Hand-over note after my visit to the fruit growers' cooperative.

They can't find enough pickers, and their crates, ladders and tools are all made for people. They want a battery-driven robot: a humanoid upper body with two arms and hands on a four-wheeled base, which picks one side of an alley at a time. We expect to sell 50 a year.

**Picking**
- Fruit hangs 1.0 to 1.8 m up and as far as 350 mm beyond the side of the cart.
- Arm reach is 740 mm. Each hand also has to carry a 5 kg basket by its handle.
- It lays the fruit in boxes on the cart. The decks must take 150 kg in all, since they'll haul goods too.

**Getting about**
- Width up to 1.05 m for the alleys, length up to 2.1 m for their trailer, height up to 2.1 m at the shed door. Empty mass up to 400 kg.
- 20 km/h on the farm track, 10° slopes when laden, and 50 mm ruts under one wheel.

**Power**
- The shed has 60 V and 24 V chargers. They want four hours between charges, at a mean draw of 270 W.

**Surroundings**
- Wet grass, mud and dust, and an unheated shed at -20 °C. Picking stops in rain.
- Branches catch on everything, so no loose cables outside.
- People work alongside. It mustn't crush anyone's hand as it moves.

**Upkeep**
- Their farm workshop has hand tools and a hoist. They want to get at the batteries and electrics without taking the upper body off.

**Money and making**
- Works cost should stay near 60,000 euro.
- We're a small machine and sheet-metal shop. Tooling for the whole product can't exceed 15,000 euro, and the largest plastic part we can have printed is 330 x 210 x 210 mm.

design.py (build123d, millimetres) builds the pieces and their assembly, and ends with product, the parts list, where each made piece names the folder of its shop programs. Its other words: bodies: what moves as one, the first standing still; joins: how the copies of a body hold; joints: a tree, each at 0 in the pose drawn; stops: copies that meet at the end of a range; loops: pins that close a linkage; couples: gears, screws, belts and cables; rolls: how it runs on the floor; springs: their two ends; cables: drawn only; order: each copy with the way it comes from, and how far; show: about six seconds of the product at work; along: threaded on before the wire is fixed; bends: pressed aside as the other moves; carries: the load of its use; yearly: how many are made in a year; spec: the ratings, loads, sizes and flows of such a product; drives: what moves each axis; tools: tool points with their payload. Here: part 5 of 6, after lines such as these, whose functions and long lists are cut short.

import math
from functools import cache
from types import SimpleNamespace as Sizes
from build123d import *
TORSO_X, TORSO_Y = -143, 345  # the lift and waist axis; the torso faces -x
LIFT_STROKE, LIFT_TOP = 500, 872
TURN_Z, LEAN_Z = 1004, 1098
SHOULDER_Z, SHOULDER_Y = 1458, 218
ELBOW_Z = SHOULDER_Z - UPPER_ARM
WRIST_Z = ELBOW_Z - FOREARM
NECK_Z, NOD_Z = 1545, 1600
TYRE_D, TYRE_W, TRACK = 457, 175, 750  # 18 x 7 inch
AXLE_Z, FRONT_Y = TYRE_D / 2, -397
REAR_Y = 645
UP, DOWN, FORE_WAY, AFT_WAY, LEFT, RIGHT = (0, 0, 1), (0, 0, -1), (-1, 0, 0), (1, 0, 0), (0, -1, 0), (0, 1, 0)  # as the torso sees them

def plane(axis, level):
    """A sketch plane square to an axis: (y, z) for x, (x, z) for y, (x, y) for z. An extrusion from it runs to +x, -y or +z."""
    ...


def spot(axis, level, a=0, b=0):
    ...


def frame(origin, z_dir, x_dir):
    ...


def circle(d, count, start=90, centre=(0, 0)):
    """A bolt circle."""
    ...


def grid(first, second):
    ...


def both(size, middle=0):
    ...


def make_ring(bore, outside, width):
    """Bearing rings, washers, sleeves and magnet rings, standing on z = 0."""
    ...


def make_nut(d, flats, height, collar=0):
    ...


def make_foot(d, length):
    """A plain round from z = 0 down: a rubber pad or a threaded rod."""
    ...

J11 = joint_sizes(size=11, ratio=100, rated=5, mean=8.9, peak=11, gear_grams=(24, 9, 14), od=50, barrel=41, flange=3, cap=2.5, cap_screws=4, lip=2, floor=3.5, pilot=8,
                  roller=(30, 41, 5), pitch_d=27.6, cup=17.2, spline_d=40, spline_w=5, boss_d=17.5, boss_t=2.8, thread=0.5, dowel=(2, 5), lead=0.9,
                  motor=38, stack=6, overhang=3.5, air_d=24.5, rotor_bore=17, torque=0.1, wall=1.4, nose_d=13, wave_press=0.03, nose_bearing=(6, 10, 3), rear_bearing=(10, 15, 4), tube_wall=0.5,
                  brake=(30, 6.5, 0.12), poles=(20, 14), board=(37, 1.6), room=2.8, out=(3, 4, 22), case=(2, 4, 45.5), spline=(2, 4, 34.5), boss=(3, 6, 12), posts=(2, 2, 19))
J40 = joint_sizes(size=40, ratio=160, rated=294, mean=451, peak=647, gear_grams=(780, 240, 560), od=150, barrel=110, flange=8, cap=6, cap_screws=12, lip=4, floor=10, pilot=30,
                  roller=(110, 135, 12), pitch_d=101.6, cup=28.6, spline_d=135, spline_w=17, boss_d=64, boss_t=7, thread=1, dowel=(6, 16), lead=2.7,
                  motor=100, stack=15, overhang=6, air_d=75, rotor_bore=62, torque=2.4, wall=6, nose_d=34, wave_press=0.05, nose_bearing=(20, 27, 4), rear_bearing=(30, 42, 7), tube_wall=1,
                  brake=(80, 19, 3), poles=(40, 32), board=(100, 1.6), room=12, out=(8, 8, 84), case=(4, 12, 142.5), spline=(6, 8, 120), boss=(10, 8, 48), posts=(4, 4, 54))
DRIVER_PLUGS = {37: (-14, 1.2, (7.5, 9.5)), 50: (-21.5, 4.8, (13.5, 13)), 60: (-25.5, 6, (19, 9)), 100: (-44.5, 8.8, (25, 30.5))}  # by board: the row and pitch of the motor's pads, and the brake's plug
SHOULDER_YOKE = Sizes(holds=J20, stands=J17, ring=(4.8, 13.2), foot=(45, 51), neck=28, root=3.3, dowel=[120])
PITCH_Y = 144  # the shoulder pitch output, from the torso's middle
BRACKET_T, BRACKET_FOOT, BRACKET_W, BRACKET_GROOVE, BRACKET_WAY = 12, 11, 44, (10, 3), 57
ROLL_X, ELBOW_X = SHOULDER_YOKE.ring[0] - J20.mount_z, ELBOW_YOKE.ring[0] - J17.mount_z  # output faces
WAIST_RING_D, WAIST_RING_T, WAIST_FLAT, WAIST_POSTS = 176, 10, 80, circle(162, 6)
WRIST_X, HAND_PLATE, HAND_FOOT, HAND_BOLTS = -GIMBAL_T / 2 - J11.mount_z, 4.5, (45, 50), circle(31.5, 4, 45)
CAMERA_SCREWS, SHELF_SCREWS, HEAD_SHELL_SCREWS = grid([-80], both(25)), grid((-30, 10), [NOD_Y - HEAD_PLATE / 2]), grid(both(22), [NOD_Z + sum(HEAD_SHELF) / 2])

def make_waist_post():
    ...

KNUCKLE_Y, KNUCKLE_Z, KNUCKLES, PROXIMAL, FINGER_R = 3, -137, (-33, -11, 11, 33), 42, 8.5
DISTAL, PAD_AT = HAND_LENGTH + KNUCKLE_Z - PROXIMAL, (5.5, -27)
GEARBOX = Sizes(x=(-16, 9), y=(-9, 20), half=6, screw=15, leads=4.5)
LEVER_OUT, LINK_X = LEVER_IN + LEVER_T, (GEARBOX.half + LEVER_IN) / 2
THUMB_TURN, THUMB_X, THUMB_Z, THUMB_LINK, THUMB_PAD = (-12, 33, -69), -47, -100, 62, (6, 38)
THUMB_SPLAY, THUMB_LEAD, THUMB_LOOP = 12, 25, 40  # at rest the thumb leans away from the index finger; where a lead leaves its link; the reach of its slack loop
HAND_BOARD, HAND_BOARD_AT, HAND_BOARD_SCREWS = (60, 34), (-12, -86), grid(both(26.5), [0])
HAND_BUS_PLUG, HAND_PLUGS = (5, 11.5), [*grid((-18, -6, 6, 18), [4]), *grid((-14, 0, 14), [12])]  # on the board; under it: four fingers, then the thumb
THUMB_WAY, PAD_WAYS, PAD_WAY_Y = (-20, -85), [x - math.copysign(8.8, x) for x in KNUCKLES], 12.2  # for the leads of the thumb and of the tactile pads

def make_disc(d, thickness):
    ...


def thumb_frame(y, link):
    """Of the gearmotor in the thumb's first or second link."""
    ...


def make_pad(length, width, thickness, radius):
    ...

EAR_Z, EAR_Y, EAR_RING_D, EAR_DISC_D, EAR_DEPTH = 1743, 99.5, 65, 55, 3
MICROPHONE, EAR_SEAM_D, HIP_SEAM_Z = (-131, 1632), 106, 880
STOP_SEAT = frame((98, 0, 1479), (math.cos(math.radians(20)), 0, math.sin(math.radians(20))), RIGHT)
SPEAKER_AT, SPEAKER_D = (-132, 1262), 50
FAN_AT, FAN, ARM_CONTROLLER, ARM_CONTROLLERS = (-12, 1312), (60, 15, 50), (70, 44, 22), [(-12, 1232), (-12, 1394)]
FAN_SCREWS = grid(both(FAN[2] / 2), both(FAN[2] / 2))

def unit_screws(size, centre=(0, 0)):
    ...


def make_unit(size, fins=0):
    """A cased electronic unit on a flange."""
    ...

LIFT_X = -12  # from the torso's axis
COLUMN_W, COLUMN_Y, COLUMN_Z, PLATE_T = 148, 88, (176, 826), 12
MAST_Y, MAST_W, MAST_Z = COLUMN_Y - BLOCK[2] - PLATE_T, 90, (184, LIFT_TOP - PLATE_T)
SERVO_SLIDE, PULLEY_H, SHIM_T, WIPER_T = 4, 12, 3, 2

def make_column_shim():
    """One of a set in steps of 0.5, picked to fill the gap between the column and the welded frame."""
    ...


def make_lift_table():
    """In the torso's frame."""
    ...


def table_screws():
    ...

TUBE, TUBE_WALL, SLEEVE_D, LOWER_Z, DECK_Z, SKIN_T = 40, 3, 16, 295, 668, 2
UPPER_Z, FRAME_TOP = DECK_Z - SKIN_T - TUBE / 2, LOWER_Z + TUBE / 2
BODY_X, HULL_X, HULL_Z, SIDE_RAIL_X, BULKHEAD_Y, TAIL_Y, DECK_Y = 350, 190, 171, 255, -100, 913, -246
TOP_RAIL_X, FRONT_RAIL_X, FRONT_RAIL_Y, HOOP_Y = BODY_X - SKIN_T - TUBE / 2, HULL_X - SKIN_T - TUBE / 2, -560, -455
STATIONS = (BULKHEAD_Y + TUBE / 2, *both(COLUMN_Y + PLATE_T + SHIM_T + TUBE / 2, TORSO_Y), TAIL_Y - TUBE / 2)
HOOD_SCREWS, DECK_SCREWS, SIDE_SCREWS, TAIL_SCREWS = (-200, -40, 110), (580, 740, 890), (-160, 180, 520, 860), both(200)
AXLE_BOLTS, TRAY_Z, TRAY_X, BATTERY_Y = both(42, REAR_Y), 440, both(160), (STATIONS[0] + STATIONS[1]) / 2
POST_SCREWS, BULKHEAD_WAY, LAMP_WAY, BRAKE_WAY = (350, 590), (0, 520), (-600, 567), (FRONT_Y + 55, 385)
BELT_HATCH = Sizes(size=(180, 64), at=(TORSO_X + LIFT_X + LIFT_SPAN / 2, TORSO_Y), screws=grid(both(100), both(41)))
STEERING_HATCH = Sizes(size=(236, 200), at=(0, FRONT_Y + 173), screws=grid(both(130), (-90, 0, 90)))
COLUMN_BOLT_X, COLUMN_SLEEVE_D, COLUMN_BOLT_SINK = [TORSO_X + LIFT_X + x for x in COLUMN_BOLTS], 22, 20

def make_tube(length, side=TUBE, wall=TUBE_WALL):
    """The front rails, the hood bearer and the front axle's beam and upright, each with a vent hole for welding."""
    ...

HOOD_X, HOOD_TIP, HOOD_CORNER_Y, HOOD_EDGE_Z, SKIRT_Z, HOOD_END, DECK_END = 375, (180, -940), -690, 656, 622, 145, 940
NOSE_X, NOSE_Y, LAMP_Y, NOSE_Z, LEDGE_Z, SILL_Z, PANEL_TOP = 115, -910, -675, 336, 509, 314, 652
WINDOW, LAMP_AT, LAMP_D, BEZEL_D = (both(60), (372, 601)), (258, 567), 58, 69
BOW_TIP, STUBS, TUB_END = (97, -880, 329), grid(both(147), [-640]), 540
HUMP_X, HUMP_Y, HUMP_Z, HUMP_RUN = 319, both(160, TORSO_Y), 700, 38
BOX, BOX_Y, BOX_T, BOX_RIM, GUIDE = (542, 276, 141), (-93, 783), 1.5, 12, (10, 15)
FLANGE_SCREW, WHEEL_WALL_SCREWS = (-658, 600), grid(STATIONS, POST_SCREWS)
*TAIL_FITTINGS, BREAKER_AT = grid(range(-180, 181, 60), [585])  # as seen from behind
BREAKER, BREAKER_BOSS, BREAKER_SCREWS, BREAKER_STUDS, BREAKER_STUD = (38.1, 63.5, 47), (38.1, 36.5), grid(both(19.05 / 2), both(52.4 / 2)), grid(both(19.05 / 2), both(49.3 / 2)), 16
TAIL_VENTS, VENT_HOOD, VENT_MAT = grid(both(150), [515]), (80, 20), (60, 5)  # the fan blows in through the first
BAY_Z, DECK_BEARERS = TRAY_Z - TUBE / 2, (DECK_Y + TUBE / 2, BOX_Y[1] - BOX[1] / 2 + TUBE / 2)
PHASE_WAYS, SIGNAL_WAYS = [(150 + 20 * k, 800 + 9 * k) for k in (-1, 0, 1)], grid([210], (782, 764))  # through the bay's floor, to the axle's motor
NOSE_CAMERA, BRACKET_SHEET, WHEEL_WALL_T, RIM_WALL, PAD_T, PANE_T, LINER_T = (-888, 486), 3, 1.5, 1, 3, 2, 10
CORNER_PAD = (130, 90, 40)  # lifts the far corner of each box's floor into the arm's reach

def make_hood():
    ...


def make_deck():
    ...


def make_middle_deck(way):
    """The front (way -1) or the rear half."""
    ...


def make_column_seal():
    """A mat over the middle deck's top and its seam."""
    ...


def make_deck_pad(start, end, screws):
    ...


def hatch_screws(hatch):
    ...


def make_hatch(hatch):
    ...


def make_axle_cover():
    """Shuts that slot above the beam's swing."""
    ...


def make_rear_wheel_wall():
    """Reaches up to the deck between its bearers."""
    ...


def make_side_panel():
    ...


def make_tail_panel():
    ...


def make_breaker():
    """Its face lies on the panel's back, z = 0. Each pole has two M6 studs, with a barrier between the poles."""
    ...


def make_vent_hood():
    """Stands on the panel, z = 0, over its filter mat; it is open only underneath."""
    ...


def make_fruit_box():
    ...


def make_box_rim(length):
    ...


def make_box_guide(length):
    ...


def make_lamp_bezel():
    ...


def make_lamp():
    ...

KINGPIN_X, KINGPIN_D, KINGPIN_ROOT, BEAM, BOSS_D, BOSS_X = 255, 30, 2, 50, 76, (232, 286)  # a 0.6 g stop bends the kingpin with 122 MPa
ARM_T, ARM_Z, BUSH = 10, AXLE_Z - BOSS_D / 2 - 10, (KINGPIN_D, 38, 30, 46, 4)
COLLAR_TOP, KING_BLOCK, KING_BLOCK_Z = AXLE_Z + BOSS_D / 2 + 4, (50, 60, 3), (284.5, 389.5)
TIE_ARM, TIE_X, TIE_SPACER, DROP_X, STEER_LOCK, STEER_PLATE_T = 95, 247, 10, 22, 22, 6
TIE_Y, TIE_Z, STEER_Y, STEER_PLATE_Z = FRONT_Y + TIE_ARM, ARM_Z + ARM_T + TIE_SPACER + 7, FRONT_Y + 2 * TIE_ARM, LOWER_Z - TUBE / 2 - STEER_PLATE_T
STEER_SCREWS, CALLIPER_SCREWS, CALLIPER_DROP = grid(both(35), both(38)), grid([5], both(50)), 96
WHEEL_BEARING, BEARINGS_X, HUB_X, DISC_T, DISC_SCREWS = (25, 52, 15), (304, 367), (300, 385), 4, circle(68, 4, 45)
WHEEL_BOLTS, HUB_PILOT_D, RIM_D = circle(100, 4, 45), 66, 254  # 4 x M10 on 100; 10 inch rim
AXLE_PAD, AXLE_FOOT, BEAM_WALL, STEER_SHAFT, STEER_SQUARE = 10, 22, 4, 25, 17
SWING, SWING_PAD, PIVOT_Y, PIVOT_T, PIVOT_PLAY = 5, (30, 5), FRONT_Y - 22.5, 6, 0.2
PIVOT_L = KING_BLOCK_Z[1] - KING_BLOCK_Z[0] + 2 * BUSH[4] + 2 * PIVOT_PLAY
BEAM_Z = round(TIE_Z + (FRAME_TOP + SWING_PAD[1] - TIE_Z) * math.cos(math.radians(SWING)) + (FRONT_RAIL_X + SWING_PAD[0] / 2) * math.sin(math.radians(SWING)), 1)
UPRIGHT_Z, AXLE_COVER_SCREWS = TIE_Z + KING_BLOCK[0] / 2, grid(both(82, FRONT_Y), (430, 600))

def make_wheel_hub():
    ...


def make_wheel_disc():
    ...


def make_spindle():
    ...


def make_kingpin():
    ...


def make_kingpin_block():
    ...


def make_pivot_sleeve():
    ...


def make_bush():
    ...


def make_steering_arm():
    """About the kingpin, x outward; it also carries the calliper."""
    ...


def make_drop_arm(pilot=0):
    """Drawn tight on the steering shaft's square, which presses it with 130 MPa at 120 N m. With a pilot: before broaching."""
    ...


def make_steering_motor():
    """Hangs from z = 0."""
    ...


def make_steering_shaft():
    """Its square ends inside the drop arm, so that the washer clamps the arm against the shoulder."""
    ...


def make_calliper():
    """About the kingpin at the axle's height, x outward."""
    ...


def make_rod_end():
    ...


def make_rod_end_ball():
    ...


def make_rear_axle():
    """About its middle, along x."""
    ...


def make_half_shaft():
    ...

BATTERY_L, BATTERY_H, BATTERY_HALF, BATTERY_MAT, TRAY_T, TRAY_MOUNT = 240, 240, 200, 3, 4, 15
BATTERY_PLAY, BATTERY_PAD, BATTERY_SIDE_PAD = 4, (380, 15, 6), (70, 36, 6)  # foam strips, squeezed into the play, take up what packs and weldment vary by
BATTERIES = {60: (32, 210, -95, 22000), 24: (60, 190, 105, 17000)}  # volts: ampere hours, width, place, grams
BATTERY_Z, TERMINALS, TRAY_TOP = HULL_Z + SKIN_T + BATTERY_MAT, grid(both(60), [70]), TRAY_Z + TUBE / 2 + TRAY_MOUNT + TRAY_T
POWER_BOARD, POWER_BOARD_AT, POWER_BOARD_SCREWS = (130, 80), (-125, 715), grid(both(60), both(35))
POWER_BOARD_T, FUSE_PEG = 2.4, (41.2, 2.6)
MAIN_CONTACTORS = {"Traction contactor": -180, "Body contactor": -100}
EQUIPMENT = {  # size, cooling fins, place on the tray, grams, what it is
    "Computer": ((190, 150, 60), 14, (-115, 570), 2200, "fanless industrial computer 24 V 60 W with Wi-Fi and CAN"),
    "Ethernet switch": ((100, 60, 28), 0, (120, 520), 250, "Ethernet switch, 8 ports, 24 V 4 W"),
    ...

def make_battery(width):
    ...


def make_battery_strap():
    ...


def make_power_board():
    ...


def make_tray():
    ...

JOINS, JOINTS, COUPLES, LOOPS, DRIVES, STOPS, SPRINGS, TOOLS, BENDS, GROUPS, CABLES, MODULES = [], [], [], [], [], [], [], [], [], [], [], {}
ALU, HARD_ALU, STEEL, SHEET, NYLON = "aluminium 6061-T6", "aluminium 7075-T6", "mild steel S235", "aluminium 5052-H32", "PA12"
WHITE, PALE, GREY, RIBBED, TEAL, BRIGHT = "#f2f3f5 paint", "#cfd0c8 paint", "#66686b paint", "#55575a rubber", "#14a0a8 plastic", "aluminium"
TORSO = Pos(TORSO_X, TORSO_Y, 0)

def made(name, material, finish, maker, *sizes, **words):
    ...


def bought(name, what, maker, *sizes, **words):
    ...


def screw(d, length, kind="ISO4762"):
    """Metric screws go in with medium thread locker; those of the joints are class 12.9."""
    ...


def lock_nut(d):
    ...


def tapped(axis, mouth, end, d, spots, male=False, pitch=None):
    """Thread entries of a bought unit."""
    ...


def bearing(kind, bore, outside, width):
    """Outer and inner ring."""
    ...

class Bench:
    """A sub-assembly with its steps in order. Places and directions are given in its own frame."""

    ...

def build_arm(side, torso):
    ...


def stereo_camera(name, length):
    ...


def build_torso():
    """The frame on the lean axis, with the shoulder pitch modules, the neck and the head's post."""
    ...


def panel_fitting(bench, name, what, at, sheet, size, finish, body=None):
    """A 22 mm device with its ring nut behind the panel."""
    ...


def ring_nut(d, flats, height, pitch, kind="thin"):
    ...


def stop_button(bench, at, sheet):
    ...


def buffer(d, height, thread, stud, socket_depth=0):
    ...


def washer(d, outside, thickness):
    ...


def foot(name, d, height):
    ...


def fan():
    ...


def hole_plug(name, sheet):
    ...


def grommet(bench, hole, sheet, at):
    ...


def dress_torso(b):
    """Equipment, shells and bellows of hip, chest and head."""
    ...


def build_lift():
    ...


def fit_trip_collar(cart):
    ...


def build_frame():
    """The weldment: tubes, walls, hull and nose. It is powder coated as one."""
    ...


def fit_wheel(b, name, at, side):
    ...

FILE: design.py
def fit_front_axle(b):
    name, steel = "front axle", lambda title, maker, *sizes: made(title, STEEL, PALE, maker, *sizes)
    pads = [b.put(foot("Swing pad", *SWING_PAD), frame((x, FRONT_Y, FRAME_TOP), DOWN, (1, 0, 0)), travel=20, glue=f"Front rail-{k + 1}") for k, x in enumerate(both(FRONT_RAIL_X))]
    a = Bench("front axle weldment", name)
    beam = a.put(steel("Axle beam", make_tube, 2 * KINGPIN_X - KING_BLOCK[0], BEAM, BEAM_WALL), frame((KING_BLOCK[0] / 2 - KINGPIN_X, FRONT_Y, BEAM_Z + BEAM / 2), (1, 0, 0), UP))
    upright = a.put(steel("Axle upright", make_tube, BEAM_Z - UPRIGHT_Z, BEAM, BEAM_WALL), Pos(0, FRONT_Y, UPRIGHT_Z), DOWN, weld=beam)
    places = [*[(Pos(x, FRONT_Y, 0), beam) for x in both(KINGPIN_X)], (frame((0, PIVOT_Y - sum(KING_BLOCK_Z) / 2, TIE_Z), (0, 1, 0), UP), upright)]
    housings = [a.put(steel("Kingpin block", make_kingpin_block), at, DOWN, weld=member) for at, member in places]
    bush = bought("Kingpin bush", "flanged sintered bronze bush 30 x 38 x 30", make_bush, material="sintered bronze", finish="bronze")
    for (at, _), housing in zip(places, housings):
        for seat in (at * frame((0, 0, z), way, (1, 0, 0)) for z, way in zip(KING_BLOCK_Z, (DOWN, UP))):
            a.put(bush, seat, Plane(seat).z_dir, travel=30, press=housing)
    a.put(made("Pivot sleeve", "stainless steel 303", "stainless steel", make_pivot_sleeve), frame((0, PIVOT_Y - PIVOT_L / 2, TIE_Z), (0, 1, 0), UP), (0, 1, 0), "chassis", 120)
    b.fit(a, path=[[0, 0, 350], [0, 70, 0], [0, 0, 200]])
    b.screws(screw(16, 150), "y", PIVOT_Y - PIVOT_L / 2 - PIVOT_T, -1, [(0, TIE_Z)])
    b.put(lock_nut(16), frame((0, PIVOT_Y + PIVOT_L / 2 + PIVOT_T, TIE_Z), (0, 1, 0), UP), (0, 1, 0), travel=30)
    for side in (-1, 1):
        wall = FRONT_RAIL_X + TUBE / 2 + WHEEL_WALL_T
        b.put(made("Axle cover", SHEET, PALE, make_axle_cover), plane("x", side * (wall + WHEEL_WALL_T / 2) - WHEEL_WALL_T / 2).location, (side, 0, 0))
        b.screws(screw(5, 16, "ISO7380"), "x", side * (wall + WHEEL_WALL_T), side, AXLE_COVER_SCREWS)
    b.hinge(name, "chassis", name, (0, PIVOT_Y, TIE_Z), (0, 1, 0), [-SWING, SWING], holds_by="load")
    STOPS.extend({"joint": name, "at": end, "between": [beam, pad]} for end, pad in zip(both(SWING), pads))

def fit_running_gear(b):
    what = "steering worm gear motor 24 V 120 W, 60 N m, with absolute encoder"
    s = Bench("steering gear", "drop arm", Pos(0, STEER_Y, 0))
    motor = s.unit([(bought("Steering motor", what, make_steering_motor, material="aluminium", finish="grey paint", grams=3800, threads=tapped("z", 0, -16, 8, STEER_SCREWS)), "chassis", None),
                    (bought("Steering shaft", what, make_steering_shaft, material="steel", finish="bright steel",
                            threads=tapped("z", ARM_Z - STEER_PLATE_Z + 0.5, ARM_Z - STEER_PLATE_Z + 15, 6, [(0, 0)])), "drop arm", None)], Pos(0, 0, STEER_PLATE_Z))
    s.put(made("Drop arm", STEEL, "zinc steel", make_drop_arm), Pos(0, 0, ARM_Z), DOWN, travel=20, press=motor[1])
    s.put(washer(6, 30, 2), Pos(0, 0, ARM_Z - 2), DOWN, travel=10)
    s.screws(screw(6, 10, "ISO7380"), "z", ARM_Z - 2, -1, [(0, 0)])
    b.fit(s, path=[[-63, 0, 0], [0, 0, -130]])
    b.screws(screw(8, 20), "z", STEER_PLATE_Z + STEER_PLATE_T, 1, STEER_SCREWS, s.origin, path=[[0, 0, 30], [0, -20, 0], [0, 0, 400]])
    s.hinge("steering", "chassis", "drop arm", (0, 0, STEER_PLATE_Z - 50), UP, [-STEER_LOCK, STEER_LOCK])
    DRIVES.append({"joint": "steering", "by": motor, "rated": 60, "peak": 120, "speed": 40, "brake": False})
    fit_front_axle(b)

    for side, word in ((-1, "left"), (1, "right")):
        knuckle, wheel, rod, out = f"{word} knuckle", f"front {word} wheel", f"{word} tie rod", (side, 0, 0)
        axle, pivot = frame((0, FRONT_Y, AXLE_Z), out, UP), Pos(side * KINGPIN_X, FRONT_Y, 0)
        t = Bench(rod, rod, frame((side * (TIE_X + DROP_X) / 2, TIE_Y, TIE_Z), UP, out))
        half, what = (TIE_X - DROP_X) / 2, "rod end with a tapped M10 shank, bore 10"
        t.put(bought("Tie rod", "ROD M10x180", make_foot, 10, 180), frame((90, 0, 0), (1, 0, 0), UP))
        for way, owner in ((-1, "drop arm"), (1, knuckle)):
            t.put(bought("Thin nut M10", "ISO4035 M10", make_nut, 10, 16, 5), frame((way * (half - 48), 0, 0), (way, 0, 0), (0, 1, 0)), (way, 0, 0), travel=40)
            t.unit([(bought("Rod end", what, make_rod_end, material="steel", finish="zinc steel", threads=tapped("x", 43, 18, 10, [(0, 0)])), rod, None),
                    (bought("Rod end ball", what, make_rod_end_ball, material="bearing steel", finish="bright steel"), owner, None)], frame((way * half, 0, 0), UP, (-way, 0, 0)), (way, 0, 0), 40)
        spacer = bought("Rod end spacer", "rod end spacer 10.2 x 15 x 10, steel", make_ring, 10.2, 15, TIE_SPACER, material="steel", finish="zinc steel")  # lets the rod tilt
        b.put(spacer, Pos(side * DROP_X, TIE_Y, ARM_Z + ARM_T), body="drop arm", travel=20)
        b.fit(t, path=[[0, 0, 3], [side * 400, 0, 0]])
        b.screws(screw(10, 35), "z", TIE_Z + 7, 1, [(side * DROP_X, TIE_Y)], body="drop arm")

        k = Bench(knuckle, knuckle)
        dark = lambda name, maker: made(name, "structural steel S355", "blackened steel", maker)
        spindle = k.put(dark("Spindle", make_spindle), axle)
        pin = k.put(dark("Kingpin", make_kingpin), pivot, weld=spindle)
        k.put(dark("Steering arm", make_steering_arm), pivot * frame((0, 0, ARM_Z + ARM_T * (side < 0)), (0, 0, side), out), DOWN, weld=[pin, spindle])
        k.put(bought("Front rubber spring", "polyurethane spring ring 34 x 46 x 10", make_ring, KINGPIN_D + 2 * KINGPIN_ROOT, BUSH[3], KING_BLOCK_Z[0] - BUSH[4] - COLLAR_TOP, material="TPU", finish="black rubber"), pivot * Pos(0, 0, COLLAR_TOP))
        h = Bench(f"{word} hub", wheel, axle)
        hub = h.put(made("Wheel hub", ALU, BRIGHT, make_wheel_hub))
        outer, inner = bearing("sealed deep groove ball 6205", *WHEEL_BEARING)
        h.unit([(outer, wheel, hub), (inner, knuckle, None)], Pos(0, 0, BEARINGS_X[0]), DOWN, 40)
        h.put(made("Bearing spacer", ALU, BRIGHT, make_ring, WHEEL_BEARING[0] + 0.2, 32, BEARINGS_X[1] - BEARINGS_X[0] - WHEEL_BEARING[2]), Pos(0, 0, BEARINGS_X[0] + WHEEL_BEARING[2]), body=knuckle, travel=80)
        h.unit([(outer, wheel, hub), (inner, knuckle, None)], Pos(0, 0, BEARINGS_X[1]), UP, 40)
        h.put(made("Wheel disc", "stainless steel 420", "stainless steel", make_wheel_disc), Pos(0, 0, HUB_X[0] - DISC_T), DOWN, travel=20)
        h.screws(screw(6, 16), "z", HUB_X[0] - DISC_T, -1, DISC_SCREWS)
        k.fit(h, out)
        end = BEARINGS_X[1] + WHEEL_BEARING[2]
        k.put(washer(10, 34, 3), axle * Pos(0, 0, end), out, travel=20)
        k.screws(screw(10, 25), "z", end + 3, 1, [(0, 0)], axle)
        k.put(bought("Brake calliper", "spring-applied calliper brake 24 V 20 W, 60 N m on a 200 x 4 disc", make_calliper, material="steel", finish="grey steel", grams=1700,
                     threads=tapped("z", ARM_Z - AXLE_Z, ARM_Z - AXLE_Z - 16, 8, CALLIPER_SCREWS)), pivot * frame((0, 0, AXLE_Z), UP, out), DOWN)
        k.screws(screw(8, 20), "z", ARM_Z + ARM_T, 1, CALLIPER_SCREWS, pivot * frame((0, 0, 0), UP, out))
        b.fit(k, DOWN)
        top = KING_BLOCK_Z[1] + BUSH[4] + 0.2
        b.put(washer(10, 44, 3), pivot * Pos(0, 0, top), body=knuckle, travel=20)
        b.screws(screw(10, 25), "z", top + 3, 1, [(0, 0)], pivot, knuckle)
        b.put(spacer, Pos(side * TIE_X, TIE_Y, ARM_Z + ARM_T), (0, 1, 0), knuckle, 30)
        b.screws(screw(10, 35), "z", TIE_Z + 7, 1, [(side * TIE_X, TIE_Y)], body=knuckle)
        b.hinge(f"{word} kingpin", "front axle", knuckle, (side * KINGPIN_X, FRONT_Y, sum(KING_BLOCK_Z) / 2), UP)
        JOINTS.append({"name": rod, "type": "ball", "on": "drop arm", "moves": rod, "at": [side * DROP_X, TIE_Y, TIE_Z], "axis": UP})
        LOOPS.append({"between": [rod, knuckle], "type": "ball", "at": [side * TIE_X, TIE_Y, TIE_Z], "axis": UP})
        b.hinge(wheel, knuckle, wheel, (side * sum(HUB_X) / 2, FRONT_Y, AXLE_Z), (1, 0, 0))
        fit_wheel(b, wheel, axle, side)

    what = "gear motor 60 V 3 kW, 16 N m to 1800 rpm, 5400 rpm at most, 22 to 1, on a differential axle with a spring-applied parking brake 24 V, 16 N m"
    case = b.copy(bought("Rear axle", what, make_rear_axle, material="aluminium", finish="#2b2b2d paint", grams=28000), Pos(0, REAR_Y, AXLE_Z))
    wheels = {f"rear {word} wheel": (side, frame((0, REAR_Y, AXLE_Z), (side, 0, 0), UP)) for side, word in ((-1, "left"), (1, "right"))}
    shafts = [b.copy(bought("Half shaft", what, make_half_shaft, material="steel", finish="grey steel", threads=tapped("z", TRACK / 2, TRACK / 2 - 12, 10, WHEEL_BOLTS)), at, wheel) for wheel, (_, at) in wheels.items()]
    b.step([case, *shafts], DOWN, 300)
    b.screws(screw(10, 90), "z", LOWER_Z - TUBE / 2 - AXLE_PAD - AXLE_FOOT, -1, grid(both(SIDE_RAIL_X), AXLE_BOLTS))
    for p in grid(both(SIDE_RAIL_X), AXLE_BOLTS):
        b.put(lock_nut(10), Pos(*p, FRAME_TOP), travel=25)
    for shaft, (wheel, (side, at)) in zip(shafts, wheels.items()):
        b.hinge(wheel, "chassis", wheel, (side * 300, REAR_Y, AXLE_Z), (1, 0, 0))
        DRIVES.append({"joint": wheel, "by": [case, shaft], "rated": 157, "peak": 205, "speed": 1470, "brake": True})
    return wheels


def fit_equipment(b):
    b.put(made("Battery mat", "rubber NR", "black rubber", make_pad, 2 * BATTERY_HALF, BATTERY_L, BATTERY_MAT, 8), Pos(0, BATTERY_Y, HULL_Z + SKIN_T), travel=550, glue="Tub-1")
    pad = made("Battery pad", "foam", "black rubber", make_pad, *BATTERY_PAD, 2)
    for k, way in enumerate((-1, 1)):
        b.put(pad, frame((0, BATTERY_Y + way * (BATTERY_L / 2 + BATTERY_PLAY), BATTERY_Z + BATTERY_PAD[1] / 2), (0, -way, 0), (1, 0, 0)), travel=60, glue=f"Battery stop-{k + 1}")
    for volts, (amp_hours, width, x, grams) in BATTERIES.items():
        b.put(bought(f"Battery {volts} V", f"LiFePO4 battery pack {volts} V {amp_hours} Ah with protection board, fuse, thermistor and a 150 W heating mat that takes the charger's current below 5 C", make_battery, width, material="steel", finish="#27445f paint", grams=grams),
              Pos(x, BATTERY_Y, BATTERY_Z), travel=550)
    s = Bench("strap and pads", "chassis", Pos(0, BATTERY_Y, 0))
    strap = s.put(made("Battery strap", STEEL, "zinc steel", make_battery_strap), Rot(0, 0, 90))
    for y in both(11):
        s.put(pad, frame((0, y, BATTERY_Z + BATTERY_H + BATTERY_PLAY), DOWN, (1, 0, 0)), DOWN, glue=strap)
    for way in (-1, 1):
        at = frame((way * (BATTERY_HALF + BATTERY_PLAY), 0, BATTERY_Z + BATTERY_H - 45), (-way, 0, 0), UP)
        s.put(made("Battery side pad", "foam", "black rubber", make_pad, *BATTERY_SIDE_PAD, 2), at, (-way, 0, 0), travel=20, glue=strap)
    b.fit(s, UP, 400)
    b.screws(screw(6, 16), "z", FRAME_TOP + SKIN_T, 1, grid(both(SIDE_RAIL_X), [BATTERY_Y]))
    for hole, ways in ((12, PHASE_WAYS), (8, SIGNAL_WAYS)):
        for p in ways:
            grommet(b, hole, WHEEL_WALL_T, Plane((*p, BAY_Z - WHEEL_WALL_T)))
    for p in grid(TRAY_X, STATIONS[2:]):
        b.put(buffer(20, TRAY_MOUNT, 6, 18, 7), Pos(*p, TRAY_Z + TUBE / 2), travel=20)
    t = Bench("electronics tray", "chassis", Pos(0, 0, TRAY_TOP))
    t.put(made("Tray", SHEET, BRIGHT, make_tray), Pos(0, 0, -TRAY_T))
    for name, (size, fins, at, grams, what) in EQUIPMENT.items():
        t.put(bought("Main contactor" if name in MAIN_CONTACTORS else name, what, make_unit, size, fins, material="aluminium", finish="black paint", grams=grams), Pos(*at), travel=90)
        t.screws(screw(4, 6), "z", 2, 1, unit_screws(size, at))
    for x, y in POWER_BOARD_SCREWS:
        t.put(bought("Board spacer", "spacer tube 3.2 x 6 x 6", make_ring, 3.2, 6, 6, material="aluminium", finish=BRIGHT), Pos(*POWER_BOARD_AT) * Pos(x, y), travel=90)
    t.put(made("Power board", "FR4", "green", make_power_board), Pos(*POWER_BOARD_AT, 6), travel=90)
    t.screws(screw(3, 16), "z", 6 + POWER_BOARD_T, 1, POWER_BOARD_SCREWS, Pos(*POWER_BOARD_AT))
    b.fit(t, (0, 1, 0), 500)
    b.screws(screw(6, 10, "ISO7380"), "z", TRAY_TOP, 1, grid(TRAY_X, STATIONS[2:]))


def fit_nose(b):
    ways = [(12, WHEEL_WALL_T, Plane(spot("x", side * (FRONT_RAIL_X + TUBE / 2), *p), z_dir=(side, 0, 0))) for side in (-1, 1) for p in (LAMP_WAY, BRAKE_WAY)]
    for hole, sheet, at in [*ways, (40, SKIN_T, Plane(spot("y", BULKHEAD_Y, *BULKHEAD_WAY), z_dir=(0, -1, 0)))]:
        grommet(b, hole, sheet, at)
    for p in STUBS:
        b.put(buffer(30, 20, 8, 14), frame((*p, HULL_Z), DOWN, (1, 0, 0)), DOWN, travel=30)
        b.put(lock_nut(8), Pos(*p, HULL_Z + SKIN_T), travel=30)
    (_, half), (low, high) = WINDOW
    b.put(made("Window", "acrylic", "#26272a plastic", make_pad, 2 * half + 20, high - low + 20, PANE_T, 4), frame((0, NOSE_Y + SKIN_T, (low + high) / 2), (0, 1, 0), (1, 0, 0)), travel=320, glue="Nose-1")
    b.put(stereo_camera("Nose camera", 200), frame((20, *NOSE_CAMERA), (-1, 0, 0), (0, 1, 0)), travel=300)
    b.screws(screw(4, 10), "x", 23, 1, [(NOSE_CAMERA[0], NOSE_CAMERA[1] + z) for _, z in CAMERA_SCREWS])
    for x in both(LAMP_AT[0]):
        at = frame((x, LAMP_Y, LAMP_AT[1]), (0, -1, 0), (1, 0, 0))
        b.put(made("Lamp bezel", ALU, "#14a0a8 paint", make_lamp_bezel), at, (0, -1, 0))
        b.put(bought("Lamp", "round LED lamp 58 mm, 24 V 6 W, M40 body", make_lamp, material="aluminium", finish="#111113 plastic", grams=120, threads=tapped("z", 0, -22, 40, [(0, 0)], True, 1.5)), at * Pos(0, 0, 3), (0, -1, 0))
        b.put(ring_nut(40, 46, 6, 1.5), at * Pos(0, 0, -SKIN_T - 6), (0, 1, 0), travel=30)


def fit_panels(b):
    panel_of = lambda name, maker, *sizes: made(name, SHEET, PALE, maker, *sizes)
    button = screw(5, 16, "ISO7380")
    for name, hatch in (("Belt hatch", BELT_HATCH), ("Steering hatch", STEERING_HATCH)):
        b.put(panel_of(name, make_hatch, hatch), Pos(*hatch.at, HULL_Z - SKIN_T), DOWN, travel=20)
        b.screws(button, "z", HULL_Z - SKIN_T, -1, hatch_screws(hatch))
    for side in (-1, 1):
        b.put(panel_of("Side panel", make_side_panel), plane("x", side * (BODY_X - SKIN_T / 2) - SKIN_T / 2).location, (side, 0, 0))
        b.screws(button, "x", side * BODY_X, side, [FLANGE_SCREW, *grid(SIDE_SCREWS, [UPPER_Z - 4])])
    t = Bench("tail", "chassis", frame((0, TAIL_Y + SKIN_T, 0), (0, 1, 0), (-1, 0, 0)))
    t.put(panel_of("Tail panel", make_tail_panel), Pos(0, 0, -SKIN_T))
    stop_button(t, Pos(*TAIL_FITTINGS[0]), SKIN_T)
    for at, (name, what, size) in zip(TAIL_FITTINGS[1:], (("Reset button", "momentary panel button 24 V, 1 NO", (29, 9, 34)), ("System switch", "latching panel button 24 V 5 A", (29, 10, 34)),
                                                          ("Network socket", "panel socket RJ45 with cap", (29, 8, 30)), ("USB socket", "panel socket USB A with cap", (29, 6, 30)),
                                                          ("Charging socket", "panel socket, 4 poles, 20 A, with cap", (30, 14, 24)))):
        panel_fitting(t, name, what, Pos(*at), SKIN_T, size, "black plastic")
    at = Pos(*BREAKER_AT, -SKIN_T)
    t.put(bought("Circuit breaker", "hydraulic-magnetic circuit breaker, 2 poles, 60 A, 80 V DC, M6 studs", make_breaker, material="PBT", finish="black plastic", grams=230,
                 threads=tapped("z", 0, -5, 3, BREAKER_SCREWS)), at, DOWN, travel=30)
    t.screws(screw(3, 6), "z", SKIN_T, 1, BREAKER_SCREWS, at)
    for at, has_fan in zip(TAIL_VENTS, (True, False)):
        t.put(bought("Filter mat", "filter mat G3, 60 x 5", make_disc, *VENT_MAT, material="foam", finish="white plastic"), Pos(*at), travel=20)
        t.put(bought("Vent hood", "rain hood for a 60 mm fan and filter mat, IP55", make_vent_hood, material="ABS", finish="#cfd0c8 plastic", grams=45, threads=tapped("z", 0, 8, 4, FAN_SCREWS)), Pos(*at), travel=20)
        if has_fan:
            t.put(fan(), Pos(*at, -SKIN_T - FAN[1]), DOWN, travel=20)
        t.screws(screw(4, 25 if has_fan else 10), "z", -SKIN_T - has_fan * FAN[1], -1, FAN_SCREWS, Pos(*at))
    b.fit(t, (0, 1, 0))
    b.screws(button, "y", TAIL_Y + SKIN_T, 1, grid(TAIL_SCREWS, (LOWER_Z - 4, UPPER_Z - 4)))

    def surround(bench, title, material, maker, centre, reach, height, base):
        for turn in range(4):
            length, across_box = (BOX[0], BOX[1]) if turn % 2 == 0 else (BOX[1], BOX[0])
            bench.put(made(f"{title} {'short' if turn % 2 else 'long'}", material, PALE, maker, length), Pos(0, centre, height) * Rot(0, 0, 90 * turn) * Pos(0, across_box / 2 + reach, 0), travel=30, weld=base)

    for name, maker, y, screws, span in (("Hood", make_hood, BOX_Y[0], HOOD_SCREWS, (DECK_Y, HOOD_END)), ("Deck", make_deck, BOX_Y[1], DECK_SCREWS, (HUMP_Y[1] + HUMP_RUN + 4, DECK_END - 4))):
        d = Bench(f"{name.lower()} weldment", "chassis")
        panel = d.put(panel_of(name, maker))
        surround(d, "Box guide", ALU, make_box_guide, y, BOX_RIM - GUIDE[0] / 2, DECK_Z + GUIDE[1] / 2, panel)
        way = 1 if name == "Deck" else -1
        d.put(panel_of("Middle deck" if way > 0 else "Middle hood", make_middle_deck, way), weld=panel)
        b.fit(d, path=[[0, way * 150, 0], [0, 0, 300]])
        b.screws(button, "z", DECK_Z, 1, grid(both(TOP_RAIL_X), screws))
        for at in (Pos(0, 0, DECK_Z), Pos(0, 0, DECK_Z + PAD_T) * Rot(0, 180, 0)):
            b.put(made(f"{name} pad", "rubber EPDM", "#5c5d59 rubber", make_deck_pad, *span, screws), at, glue=panel)
        f = Bench(f"box on the {name.lower()}", "chassis")
        box = f.put(made("Fruit box", STEEL, PALE, make_fruit_box), Pos(0, y, DECK_Z), rests=panel)
        surround(f, "Box rim", STEEL, make_box_rim, y, BOX_RIM / 2, DECK_Z + BOX[2] - BOX_RIM / 2, box)
        liner = f.put(made("Box liner", "foam", "#b9bab3 plastic", make_pad, BOX[0] - 8, BOX[1] - 8, LINER_T, 5), Pos(0, y, DECK_Z + BOX_T), glue=box)
        f.put(made("Corner pad", "foam", "#b9bab3 plastic", make_pad, *CORNER_PAD, 5),
              Pos((BOX[0] - 8 - CORNER_PAD[0]) / 2, y + way * (BOX[1] - 8 - CORNER_PAD[1]) / 2, DECK_Z + BOX_T + LINER_T), glue=liner)
        b.fit(f)
    b.put(made("Column seal", "rubber EPDM", "#5c5d59 rubber", make_column_seal), Pos(0, 0, HUMP_Z), travel=200, glue="Middle deck-1")
    for x in TRAY_X:
        b.put(hole_plug("Hole plug", SKIN_T), Pos(x, STATIONS[2], HUMP_Z), travel=12, snap="Middle deck-1")


def build_robot():
    b = Bench("robot", "chassis")
    b.fit(build_frame())
    rear_wheels = fit_running_gear(b)
    fit_nose(b)
    b.fit(build_lift(), UP, 550)
    for side in (-1, 1):
        for z in (LOWER_Z, UPPER_Z):
            b.put(made("Column shim", SHEET, BRIGHT, make_column_shim), frame((TORSO_X + LIFT_X, TORSO_Y + side * (COLUMN_Y + PLATE_T), z), (0, side, 0), (1, 0, 0)), travel=45)
        b.screws(screw(10, 35), "y", TORSO_Y + side * (COLUMN_Y + PLATE_T + SHIM_T + TUBE - COLUMN_BOLT_SINK), side, grid(COLUMN_BOLT_X, (LOWER_Z, UPPER_Z)), path=[[0, side * (COLUMN_BOLT_SINK + 37), 0]])
    for x in COLUMN_BOLT_X:
        b.put(hole_plug("Bay plug", WHEEL_WALL_T), frame((x, TUB_END + WHEEL_WALL_T, LOWER_Z), (0, 1, 0), UP), (0, 1, 0), travel=12, snap="Bay floor-1")
    fit_equipment(b)
    for wheel, (side, at) in rear_wheels.items():
        wall = b.copy(made("Rear wheel wall", SHEET, PALE, make_rear_wheel_wall), plane("x", side * (SIDE_RAIL_X + TUBE / 2 + 0.75) - 0.75).location)
        b.steps.append({"put": [wall], "path": [[side * 12, 0, 0], [0, 0, -40], [side * 68, 0, 0], [0, 0, 450]]})
        b.screws(screw(5, 16, "ISO7380"), "x", side * (SIDE_RAIL_X + TUBE / 2 + 1.5), side, WHEEL_WALL_SCREWS)
        fit_wheel(b, wheel, at, side)
    fit_panels(b)
    fit_trip_collar(b)
    u = Bench("robot", "torso", TORSO)
    u.put(made("Lift table", ALU, BRIGHT, make_lift_table), Pos(0, 0, MAST_Z[1]), body="lift")
    u.screws(screw(6, 20), "z", LIFT_TOP - 6, 1, table_screws(), body="lift")
    for p in WAIST_POSTS:
        u.put(made("Waist post", ALU, BRIGHT, make_waist_post), Pos(*p, LIFT_TOP), body="lift")
    u.fit(build_torso())
    u.screws(screw(6, 80), "z", TURN_Z - J40.mount_z, 1, WAIST_POSTS, body="lift")
    dress_torso(u)
    for side in (-1, 1):
        build_arm(side, u)
    return b.steps + u.steps


STEPS = build_robot()
for joint in JOINTS:
    limb, _, axis_name = joint["name"].partition(" ")
    if axis_name in ("elbow", "wrist 2"):
        joint["after"] = {"lift": 300, f"{limb} shoulder roll": 30, f"{limb} arm twist": 90}

# ---------------------------------------------------------------- harness
# A sheathed cable or a twisted pair is drawn as one strand; plugs, splices, in-line fuses, ties and the braided sleeves in the joints' bores aren't drawn
RED, BLUE, ORANGE, YELLOW = "#b3201b rubber", "#2450a4 rubber", "#e0701a rubber", "#d8b400 rubber"
ARM_LOOM, FOREARM_LOOM = (2.5, 2), (1.5, 1.3)  # across a core and across the CAN pair: ETFE cores of 2.5 and of 0.75 mm2


def leg(body, place, *points):
    return [(body, (place * Pos(*p)).position) for p in points]


def cable(d, *legs, finish="black rubber"):
    """Runs through the corners of its legs, each rounded to a little over three diameters."""
    bodies, corners = zip(*sum(legs, []))
    runs = [b - a for a, b in zip(corners, corners[1:])]
    cuts = [0, *(3.15 * d * math.tan(math.radians(a.get_angle(b)) / 2) for a, b in zip(runs, runs[1:])), 0]
    through = []
    for k, run in enumerate(runs):
        way, share = run.normalized(), min(1, run.length / (cuts[k] + cuts[k + 1] + 1e-6))
        for body, p in ((bodies[k], corners[k] + way * cuts[k] * share), (bodies[k + 1], corners[k + 1] - way * cuts[k + 1] * share)):
            if not through or (p - Vector(through[-1][1])).length > 0.3:
                through.append([body, [round(v, 2) for v in p], [round(v, 3) for v in way]])
    CABLES.append({"d": d, "finish": finish, "through": through})


def twin(d, across, *legs):
    """A red and a black core side by side."""
    for way, finish in ((-1, RED), (1, "black rubber")):
        cable(d, [(body, p + Vector(across) * way * d / 2) for body, p in sum(legs, [])], finish=finish)


def loom(sizes, *legs, flat=None):
    """Two loose cores and a CAN pair: bunched, or side by side along flat."""
    bodies, corners = zip(*sum(legs, []))
    (core, pair), ways = sizes, [(b - a).normalized() for a, b in zip(corners, corners[1:])]
    first = Plane((0, 0, 0), z_dir=ways[0])
    offsets = [Vector(flat) * k * (core + pair) / 2 for k in (-1, 1, 0)] if flat else [first.from_local_coords(p) for p in circle(1.155 * core, 3)]
    for d, offset, finish in zip((core, core, pair), offsets, (RED, "black rubber", BLUE)):
        points = [corners[0] + offset]
        for corner, before, after in zip(corners[1:], ways, ways[1:] + ways[-1:]):
            offset -= before * (offset.dot(before + after) / before.dot(before + after))
            points.append(corner + offset)
        cable(d, list(zip(bodies, points)), finish=finish)


def wire_module(m):
    """The three phases and the brake's two leads, up to the underside of the driver."""
    j, (motor_y, pitch, brake_plug) = m.j, DRIVER_PLUGS[m.j.board[0]]
    for k, (way, finish) in enumerate(zip(j.lead_spots, (RED, YELLOW, BLUE))):
        cable(j.lead, leg(m.body, m.origin, (*way, j.stack_end + j.overhang), (*way, j.brake_z + j.brake[1] - 0.5), ((k - 1) * pitch, motor_y, j.board_z)), finish=finish)
    root = Vector(brake_plug).normalized() * (j.brake[0] / 2 - 3)
    twin(0.9, Plane(m.origin).x_dir, leg(m.body, m.origin, (root.X, root.Y, j.brake_z + j.brake[1]), (*brake_plug, j.board_z)))


def to_plug(joint, out, up=0):
    """Into the plug at the rim of a module's driver, from so far outside and above it."""
    m = MODULES[joint]
    rim, level = m.j.board[0] / 2 - 2, m.j.board_z + m.j.board[1] + 1.6
    return leg(m.body, m.origin, (0, rim + out, level + up), (0, rim, level))


def through_module(joint, d, beyond, shift=0):
    """From the driver's inner plug through the cable tube, to a corner beyond the output face."""
    m = MODULES[joint]
    level, y = m.j.board_z + m.j.board[1] + max(2.6, 0.6 * m.j.room), 4 if m.j is J40 else -d / 2
    plug = [(-30, 0, level - 4.5), (-19, 0, level - 4.5)] if m.j is J40 else [(shift, m.j.board[0] / 2 - 8, level)]
    return leg(m.body, m.origin, *plug, (shift, y, level + 2.4 * d + (m.j is J11))) + leg(m.output, m.origin, (shift, abs(y) * (beyond > 0), -beyond))


def wire_hand(side, word, at):
    """Each motor has a six-core lead; a pad's lead ends in the same plug."""
    hand, mirror = f"{word} hand", lambda *points: [(x, -side * y, z) for x, y, z in points]
    run = lambda body, *points: leg(body, at, *mirror(*points))
    plug = lambda k, start, shift=0: [(HAND_PLUGS[k][0] + shift, y, HAND_BOARD_AT[1] + HAND_PLUGS[k][1]) for y in (start, HAND_BOARD_AT[0])]
    (tx, ty, tz), (way_x, way_z), shoulder, d = THUMB_TURN, THUMB_WAY, GEARBOX.y[1], 1.5
    for k, (x, way, name) in enumerate(zip(KNUCKLES, PAD_WAYS, ("index", "middle", "ring", "little"))):
        lane, y, pad_z = x - math.copysign(2.5, x), KNUCKLE_Y + GEARBOX.leads, KNUCKLE_Z - PROXIMAL + PAD_AT[1] + 11
        cable(d, run(hand, (lane, y, KNUCKLE_Z + shoulder), (lane, y, -80), *plug(k, -3)))
        cable(0.6, run(f"{word} {name} finger distal", (x, 9.5, pad_z), (x, PAD_WAY_Y, pad_z + 10)), run(f"{word} {name} finger proximal", (way, PAD_WAY_Y, -165), (way, PAD_WAY_Y, -150)),
              run(hand, (way, PAD_WAY_Y, -129), (way, PAD_WAY_Y, -89), (0.85 * way, 11, -85), *plug(k, -3, 1.5)))
    into_palm = lambda k: run(hand, (way_x + 1.8 * (k - 1), 26, way_z), (way_x + 1.8 * (k - 1), 9, way_z), *plug(4 + k, -3))
    cable(d, run(hand, *[(tx + x, ty + GEARBOX.leads, z) for x, z in ((shoulder, tz), (25.5, tz), (25.5, way_z))], (way_x + 1.8, 30, way_z)), into_palm(2)[1:])
    on_thumb = lambda link, x, y, z: tuple((thumb_frame(ty, link) * Pos(x, y, z)).position)
    for k, part in enumerate(("metacarpal", "distal")):  # along the thumb's side, clear of what it grips
        x, lane, level = GEARBOX.leads, -LEVER_OUT - 1.8, way_z - 1 + 2 * k
        loop = run(hand, (THUMB_X + 14, THUMB_LOOP, level), (way_x + 1.8 * (k - 1), THUMB_LOOP, level))  # under the ball of the thumb; it pays out as the thumb turns
        cable(d, run(f"{word} thumb {part}", *[on_thumb(k, x, y, z) for y, z in ((shoulder, 0), (THUMB_LEAD, 0), (THUMB_LEAD, lane), (12, lane))]),
              run(f"{word} thumb base", on_thumb(0, x - 3 * k, 0, lane), (THUMB_X + 14, ty + lane + 1, level)), loop, into_palm(k))
    cable(0.6, run(f"{word} thumb distal", *[on_thumb(1, x, y, 0) for x, y in ((THUMB_PAD[0] + 1, THUMB_PAD[1] - 11), (GEARBOX.leads + 1, shoulder + 1))]))  # spliced into the tip's lead

def wire_arm(side):
    word = "left" if side < 0 else "right"
    name, arm = lambda part: f"{word} {part}", TORSO * Pos(0, side * SHOULDER_Y, 0)
    shoulder, elbow, wrist = (arm * Pos(0, 0, z) for z in (SHOULDER_Z, ELBOW_Z, WRIST_Z))
    (y, z), thick, thin = ARM_CONTROLLERS[side > 0], ARM_LOOM[0] + 0.5, FOREARM_LOOM[0]
    groove, beside = BRACKET_T - BRACKET_GROOVE[1] / 2 + 0.5, Vector(0, side * 5, 3).normalized()
    loom(ARM_LOOM, leg("torso", TORSO, (68, y + side * 35, z + 12), (68, side * 62, z + 12), (68, side * 62, 1444), (40, side * 62, 1444), (22, side * 56, 1418)), to_plug(name("shoulder pitch"), 14, 12))
    loom(ARM_LOOM, through_module(name("shoulder pitch"), thick, 0))
    loom(ARM_LOOM, leg(name("shoulder bracket"), shoulder, (0, side * (PITCH_Y - SHOULDER_Y), 0), (0, -side * BRACKET_WAY, 0), (ROLL_X - groove, -side * BRACKET_WAY, 0), (ROLL_X - groove, 0, 0), (ROLL_X, 0, 0)), flat=UP)
    loom(ARM_LOOM, through_module(name("shoulder roll"), thick, 0))
    loom(ARM_LOOM, leg(name("shoulder"), shoulder, (0, -1.5, -SHOULDER_YOKE.foot[1]), (0, -1.5, -45), (0, 16, -39.4), (0, 35.5, -35), (20, 34, -33), (33, 21, -37), (39, 9, -37), (39, 9, -27)), flat=AFT_WAY)
    loom(ARM_LOOM, through_module(name("arm twist"), thick, 0))
    loom(ARM_LOOM, to_plug(name("arm twist"), -3, 20)[::-1], leg(name("upper arm"), elbow, (0, 0, 105), (0, 0, 57), (-1, side * 25, 52), (20, side * 25, 50)), to_plug(name("elbow"), 24, 1))
    loom(FOREARM_LOOM, through_module(name("elbow"), thin, 0))
    loom(FOREARM_LOOM, leg(name("forearm"), elbow, (ELBOW_X, 0, 0), (-38, 0, 0), (-38, side * 24, -40), (-23, side * 22, -42)), to_plug(name("forearm twist"), 5, 9), flat=beside)
    loom(FOREARM_LOOM, through_module(name("forearm twist"), thin, 11), leg(name("wrist carrier"), wrist, (20, 0, 116), (20, 20, 116)), to_plug(name("wrist pulley"), 12))
    loom(FOREARM_LOOM, leg(name("wrist carrier"), wrist, (0, 29, 98), (0, 34, 88), (16, 32, 66), (30, 12, 50)), to_plug(name("wrist 2"), 10))
    loom(FOREARM_LOOM, through_module(name("wrist 2"), thin, 0))
    loom(FOREARM_LOOM, leg(name("hand"), wrist, (WRIST_X, 0, 0), (-38.6, 0, 0), (-38.6, side * 18, -30), (-20, side * 17, -32), (0, 0, -34), (0, 0, -64), *[(-side * HAND_BUS_PLUG[0], side * 14.6, z) for z in (-64, -69)]), flat=beside)
    wire_hand(side, word, wrist)


def on_tray(name, x=0, y=0, height=590):
    """Up from a terminal on top of a unit on the tray."""
    (_, _, top), _, at, *_ = EQUIPMENT.get(name, ((0, 0, 6 + POWER_BOARD_T), 0, POWER_BOARD_AT))
    return leg("chassis", Pos(*at), (x, y, TRAY_TOP + top), (x, y, height))


def up_the_lift(k):
    """The k-th cable of the loop that hangs beside the mast, and its way up inside."""
    fixed, moving, low = 4.5 * k - 43, 36 - 4.5 * k, 250 + 4.5 * k
    return (leg("chassis", TORSO, (150 - 6 * k, 110, 600), (150 - 6 * k, fixed, 600), (42.5, fixed, 600))
            + leg("lift", TORSO, (42.5, fixed, low), (42.5, moving, low), (42.5, moving, 324), (15, moving, 324), (15, moving, 700)))


def wire_body():
    about_lean = lambda r, turn, y: (r * math.sin(math.radians(turn)), y, LEAN_Z - r * math.cos(math.radians(turn)))
    for k, (source, finish) in enumerate(((on_tray("Fuse block", -15, -65, 600), RED), (on_tray("Fuse block", 18, -65, 600), "black rubber"), (on_tray("Ethernet switch", -35, 0, 600), BLUE))):
        y, turn = 4.5 - 4.5 * k, -44 - 3.6 * k
        cable(4, source, up_the_lift(k), leg("lift", TORSO, (6, y, 835), (-3, y, 875)),
              leg("waist", TORSO, (-3, y, 1017), about_lean(78.5, -20, y), about_lean(78.3, -31, y), about_lean(78, turn, y), about_lean(77.6, turn, 28), about_lean(59, turn, 79), (0.7 * y, 80, LEAN_Z - 0.7 * y)),
              leg("torso", TORSO, (y, -76, LEAN_Z), (y, -76, 1190 - 5 * k), (69, -76, 1179 - 5 * k), (69, -36 + 8 * k, 1179 - 5 * k), (69, -26 + 8 * k, 1210)), finish=finish)
    cable(3, on_tray("Safety relay", 5, -16, 606), up_the_lift(3), leg("lift", TORSO, (10, 9, 835), (2.5, 6, 875)),
          leg("waist", TORSO, (2.5, 6, 1017), about_lean(78.5, 20, 5.5), about_lean(78.3, 31, 5.5), about_lean(78, 40, 5.5), about_lean(77.6, 40, 28), about_lean(59, 55, 79), (3.5, 80, LEAN_Z + 3.5)),
          leg("torso", TORSO, (4.5, -76, LEAN_Z + 4.5), (9, -76, 1175), (63, -76, 1166), (63, -69, 1460), (47, -30, 1460)), leg("torso", TORSO * STOP_SEAT, (0, 0, -54), (0, 0, -34)), finish=YELLOW)
    for k, (x, finish) in enumerate(((-15, RED), (18, "black rubber"))):
        y, far = -15 - 3.6 * k, 80 + 3.6 * k
        cable(3.2, on_tray("Fuse block", x, -45, 606), up_the_lift(5 + k), leg("lift", TORSO, (15, y, 850), (18, y, 874.4), (far, y, 874.4), (far, 3.6 * k - 1.8, 886), (48, 3.6 * k - 1.8, 886)), finish=finish)
    cable(3, on_tray("Computer", 80, 20, 606), up_the_lift(4), leg("lift", TORSO, (15, 14, 850), (-18, 14, 850), (-23, 14, 874.4), (-66, 14, 874.4), (-66, 14, 915), (-84, 14, 922), (-84, 14, 944), (-76, 40, 960), (-86, 40, 978)), finish=BLUE)
    cable(3, leg("lift", TORSO, (-86, -40, 978), (-76, -40, 960), (-84, -14, 944), (-84, -14, 920), (-58, -26, 900), (-25, -60, 890), (25, -60, 888), (56, -24, 888), (72, -22, 888), (72, -7, 888), (48, -7, 888)), finish=BLUE)
    loom(ARM_LOOM, through_module("waist turn", ARM_LOOM[0], 13), leg("waist", TORSO, about_lean(78.2, 20, -1), about_lean(77.4, 33, -1), about_lean(76.7, 47, -1), about_lean(76.4, 47, 28), about_lean(71, 25, 52)), to_plug("waist lean", 23))

    (_, low), (y, high) = ARM_CONTROLLERS
    for x, finish in ((64, RED), (68.5, "black rubber"), (73, BLUE)):
        cable(4, leg("torso", TORSO, (x, y + 35, low + 12), (x, 48, low + 12), (x, 48, high - 12), (x, y + 35, high - 12)), finish=finish)
    twin(1.2, RIGHT, leg("torso", TORSO, (66, y, high - 22), (66, y, FAN_AT[1] + FAN[0] / 2)))
    twin(1.2, RIGHT, leg("torso", TORSO, (66, 10, low - 22), (66, 10, 1181), (40, 10, 1181), (-40, 0, SPEAKER_AT[1]), (SPEAKER_AT[0] + 19, 0, SPEAKER_AT[1])))
    cable(2, leg("torso", TORSO, (66, -20, high + 22), (66, -20, 1445), (36, -16, 1470)), to_plug("head turn", 18))
    cable(2, through_module("head turn", 2, 14, -1.4), leg("neck", TORSO, (19, -1, 1561), (19, 20, 1564)), to_plug("head nod", 15))
    camera = lambda y, x=-45: leg("head", TORSO, (x, y, 1744), (CAMERA_SCREWS[0][0] + 16, y, 1744))
    cable(2.8, leg("torso", TORSO, (66, -30, high + 22), (66, -30, 1445), (0, 1.1, 1465)), leg("neck", TORSO, (0, 1.1, 1559), (-19, 0, 1561), (-19, 36, 1570), (0, 37, NOD_Z)),
          leg("head", TORSO, (0, -37, NOD_Z), (0, -42, 1744)), camera(-42), finish=BLUE)
    for side in (-1, 1):
        twin(1, AFT_WAY, leg("head", TORSO, (0, side * (EAR_Y - EAR_DEPTH), EAR_Z - 30), (0, side * 70, EAR_Z - 30)), camera(side * 50))
    twin(1, RIGHT, leg("head", TORSO, (MICROPHONE[0] + 5, 0, MICROPHONE[1]), (-100, 0, MICROPHONE[1]), (-45, 0, 1690)), camera(0))
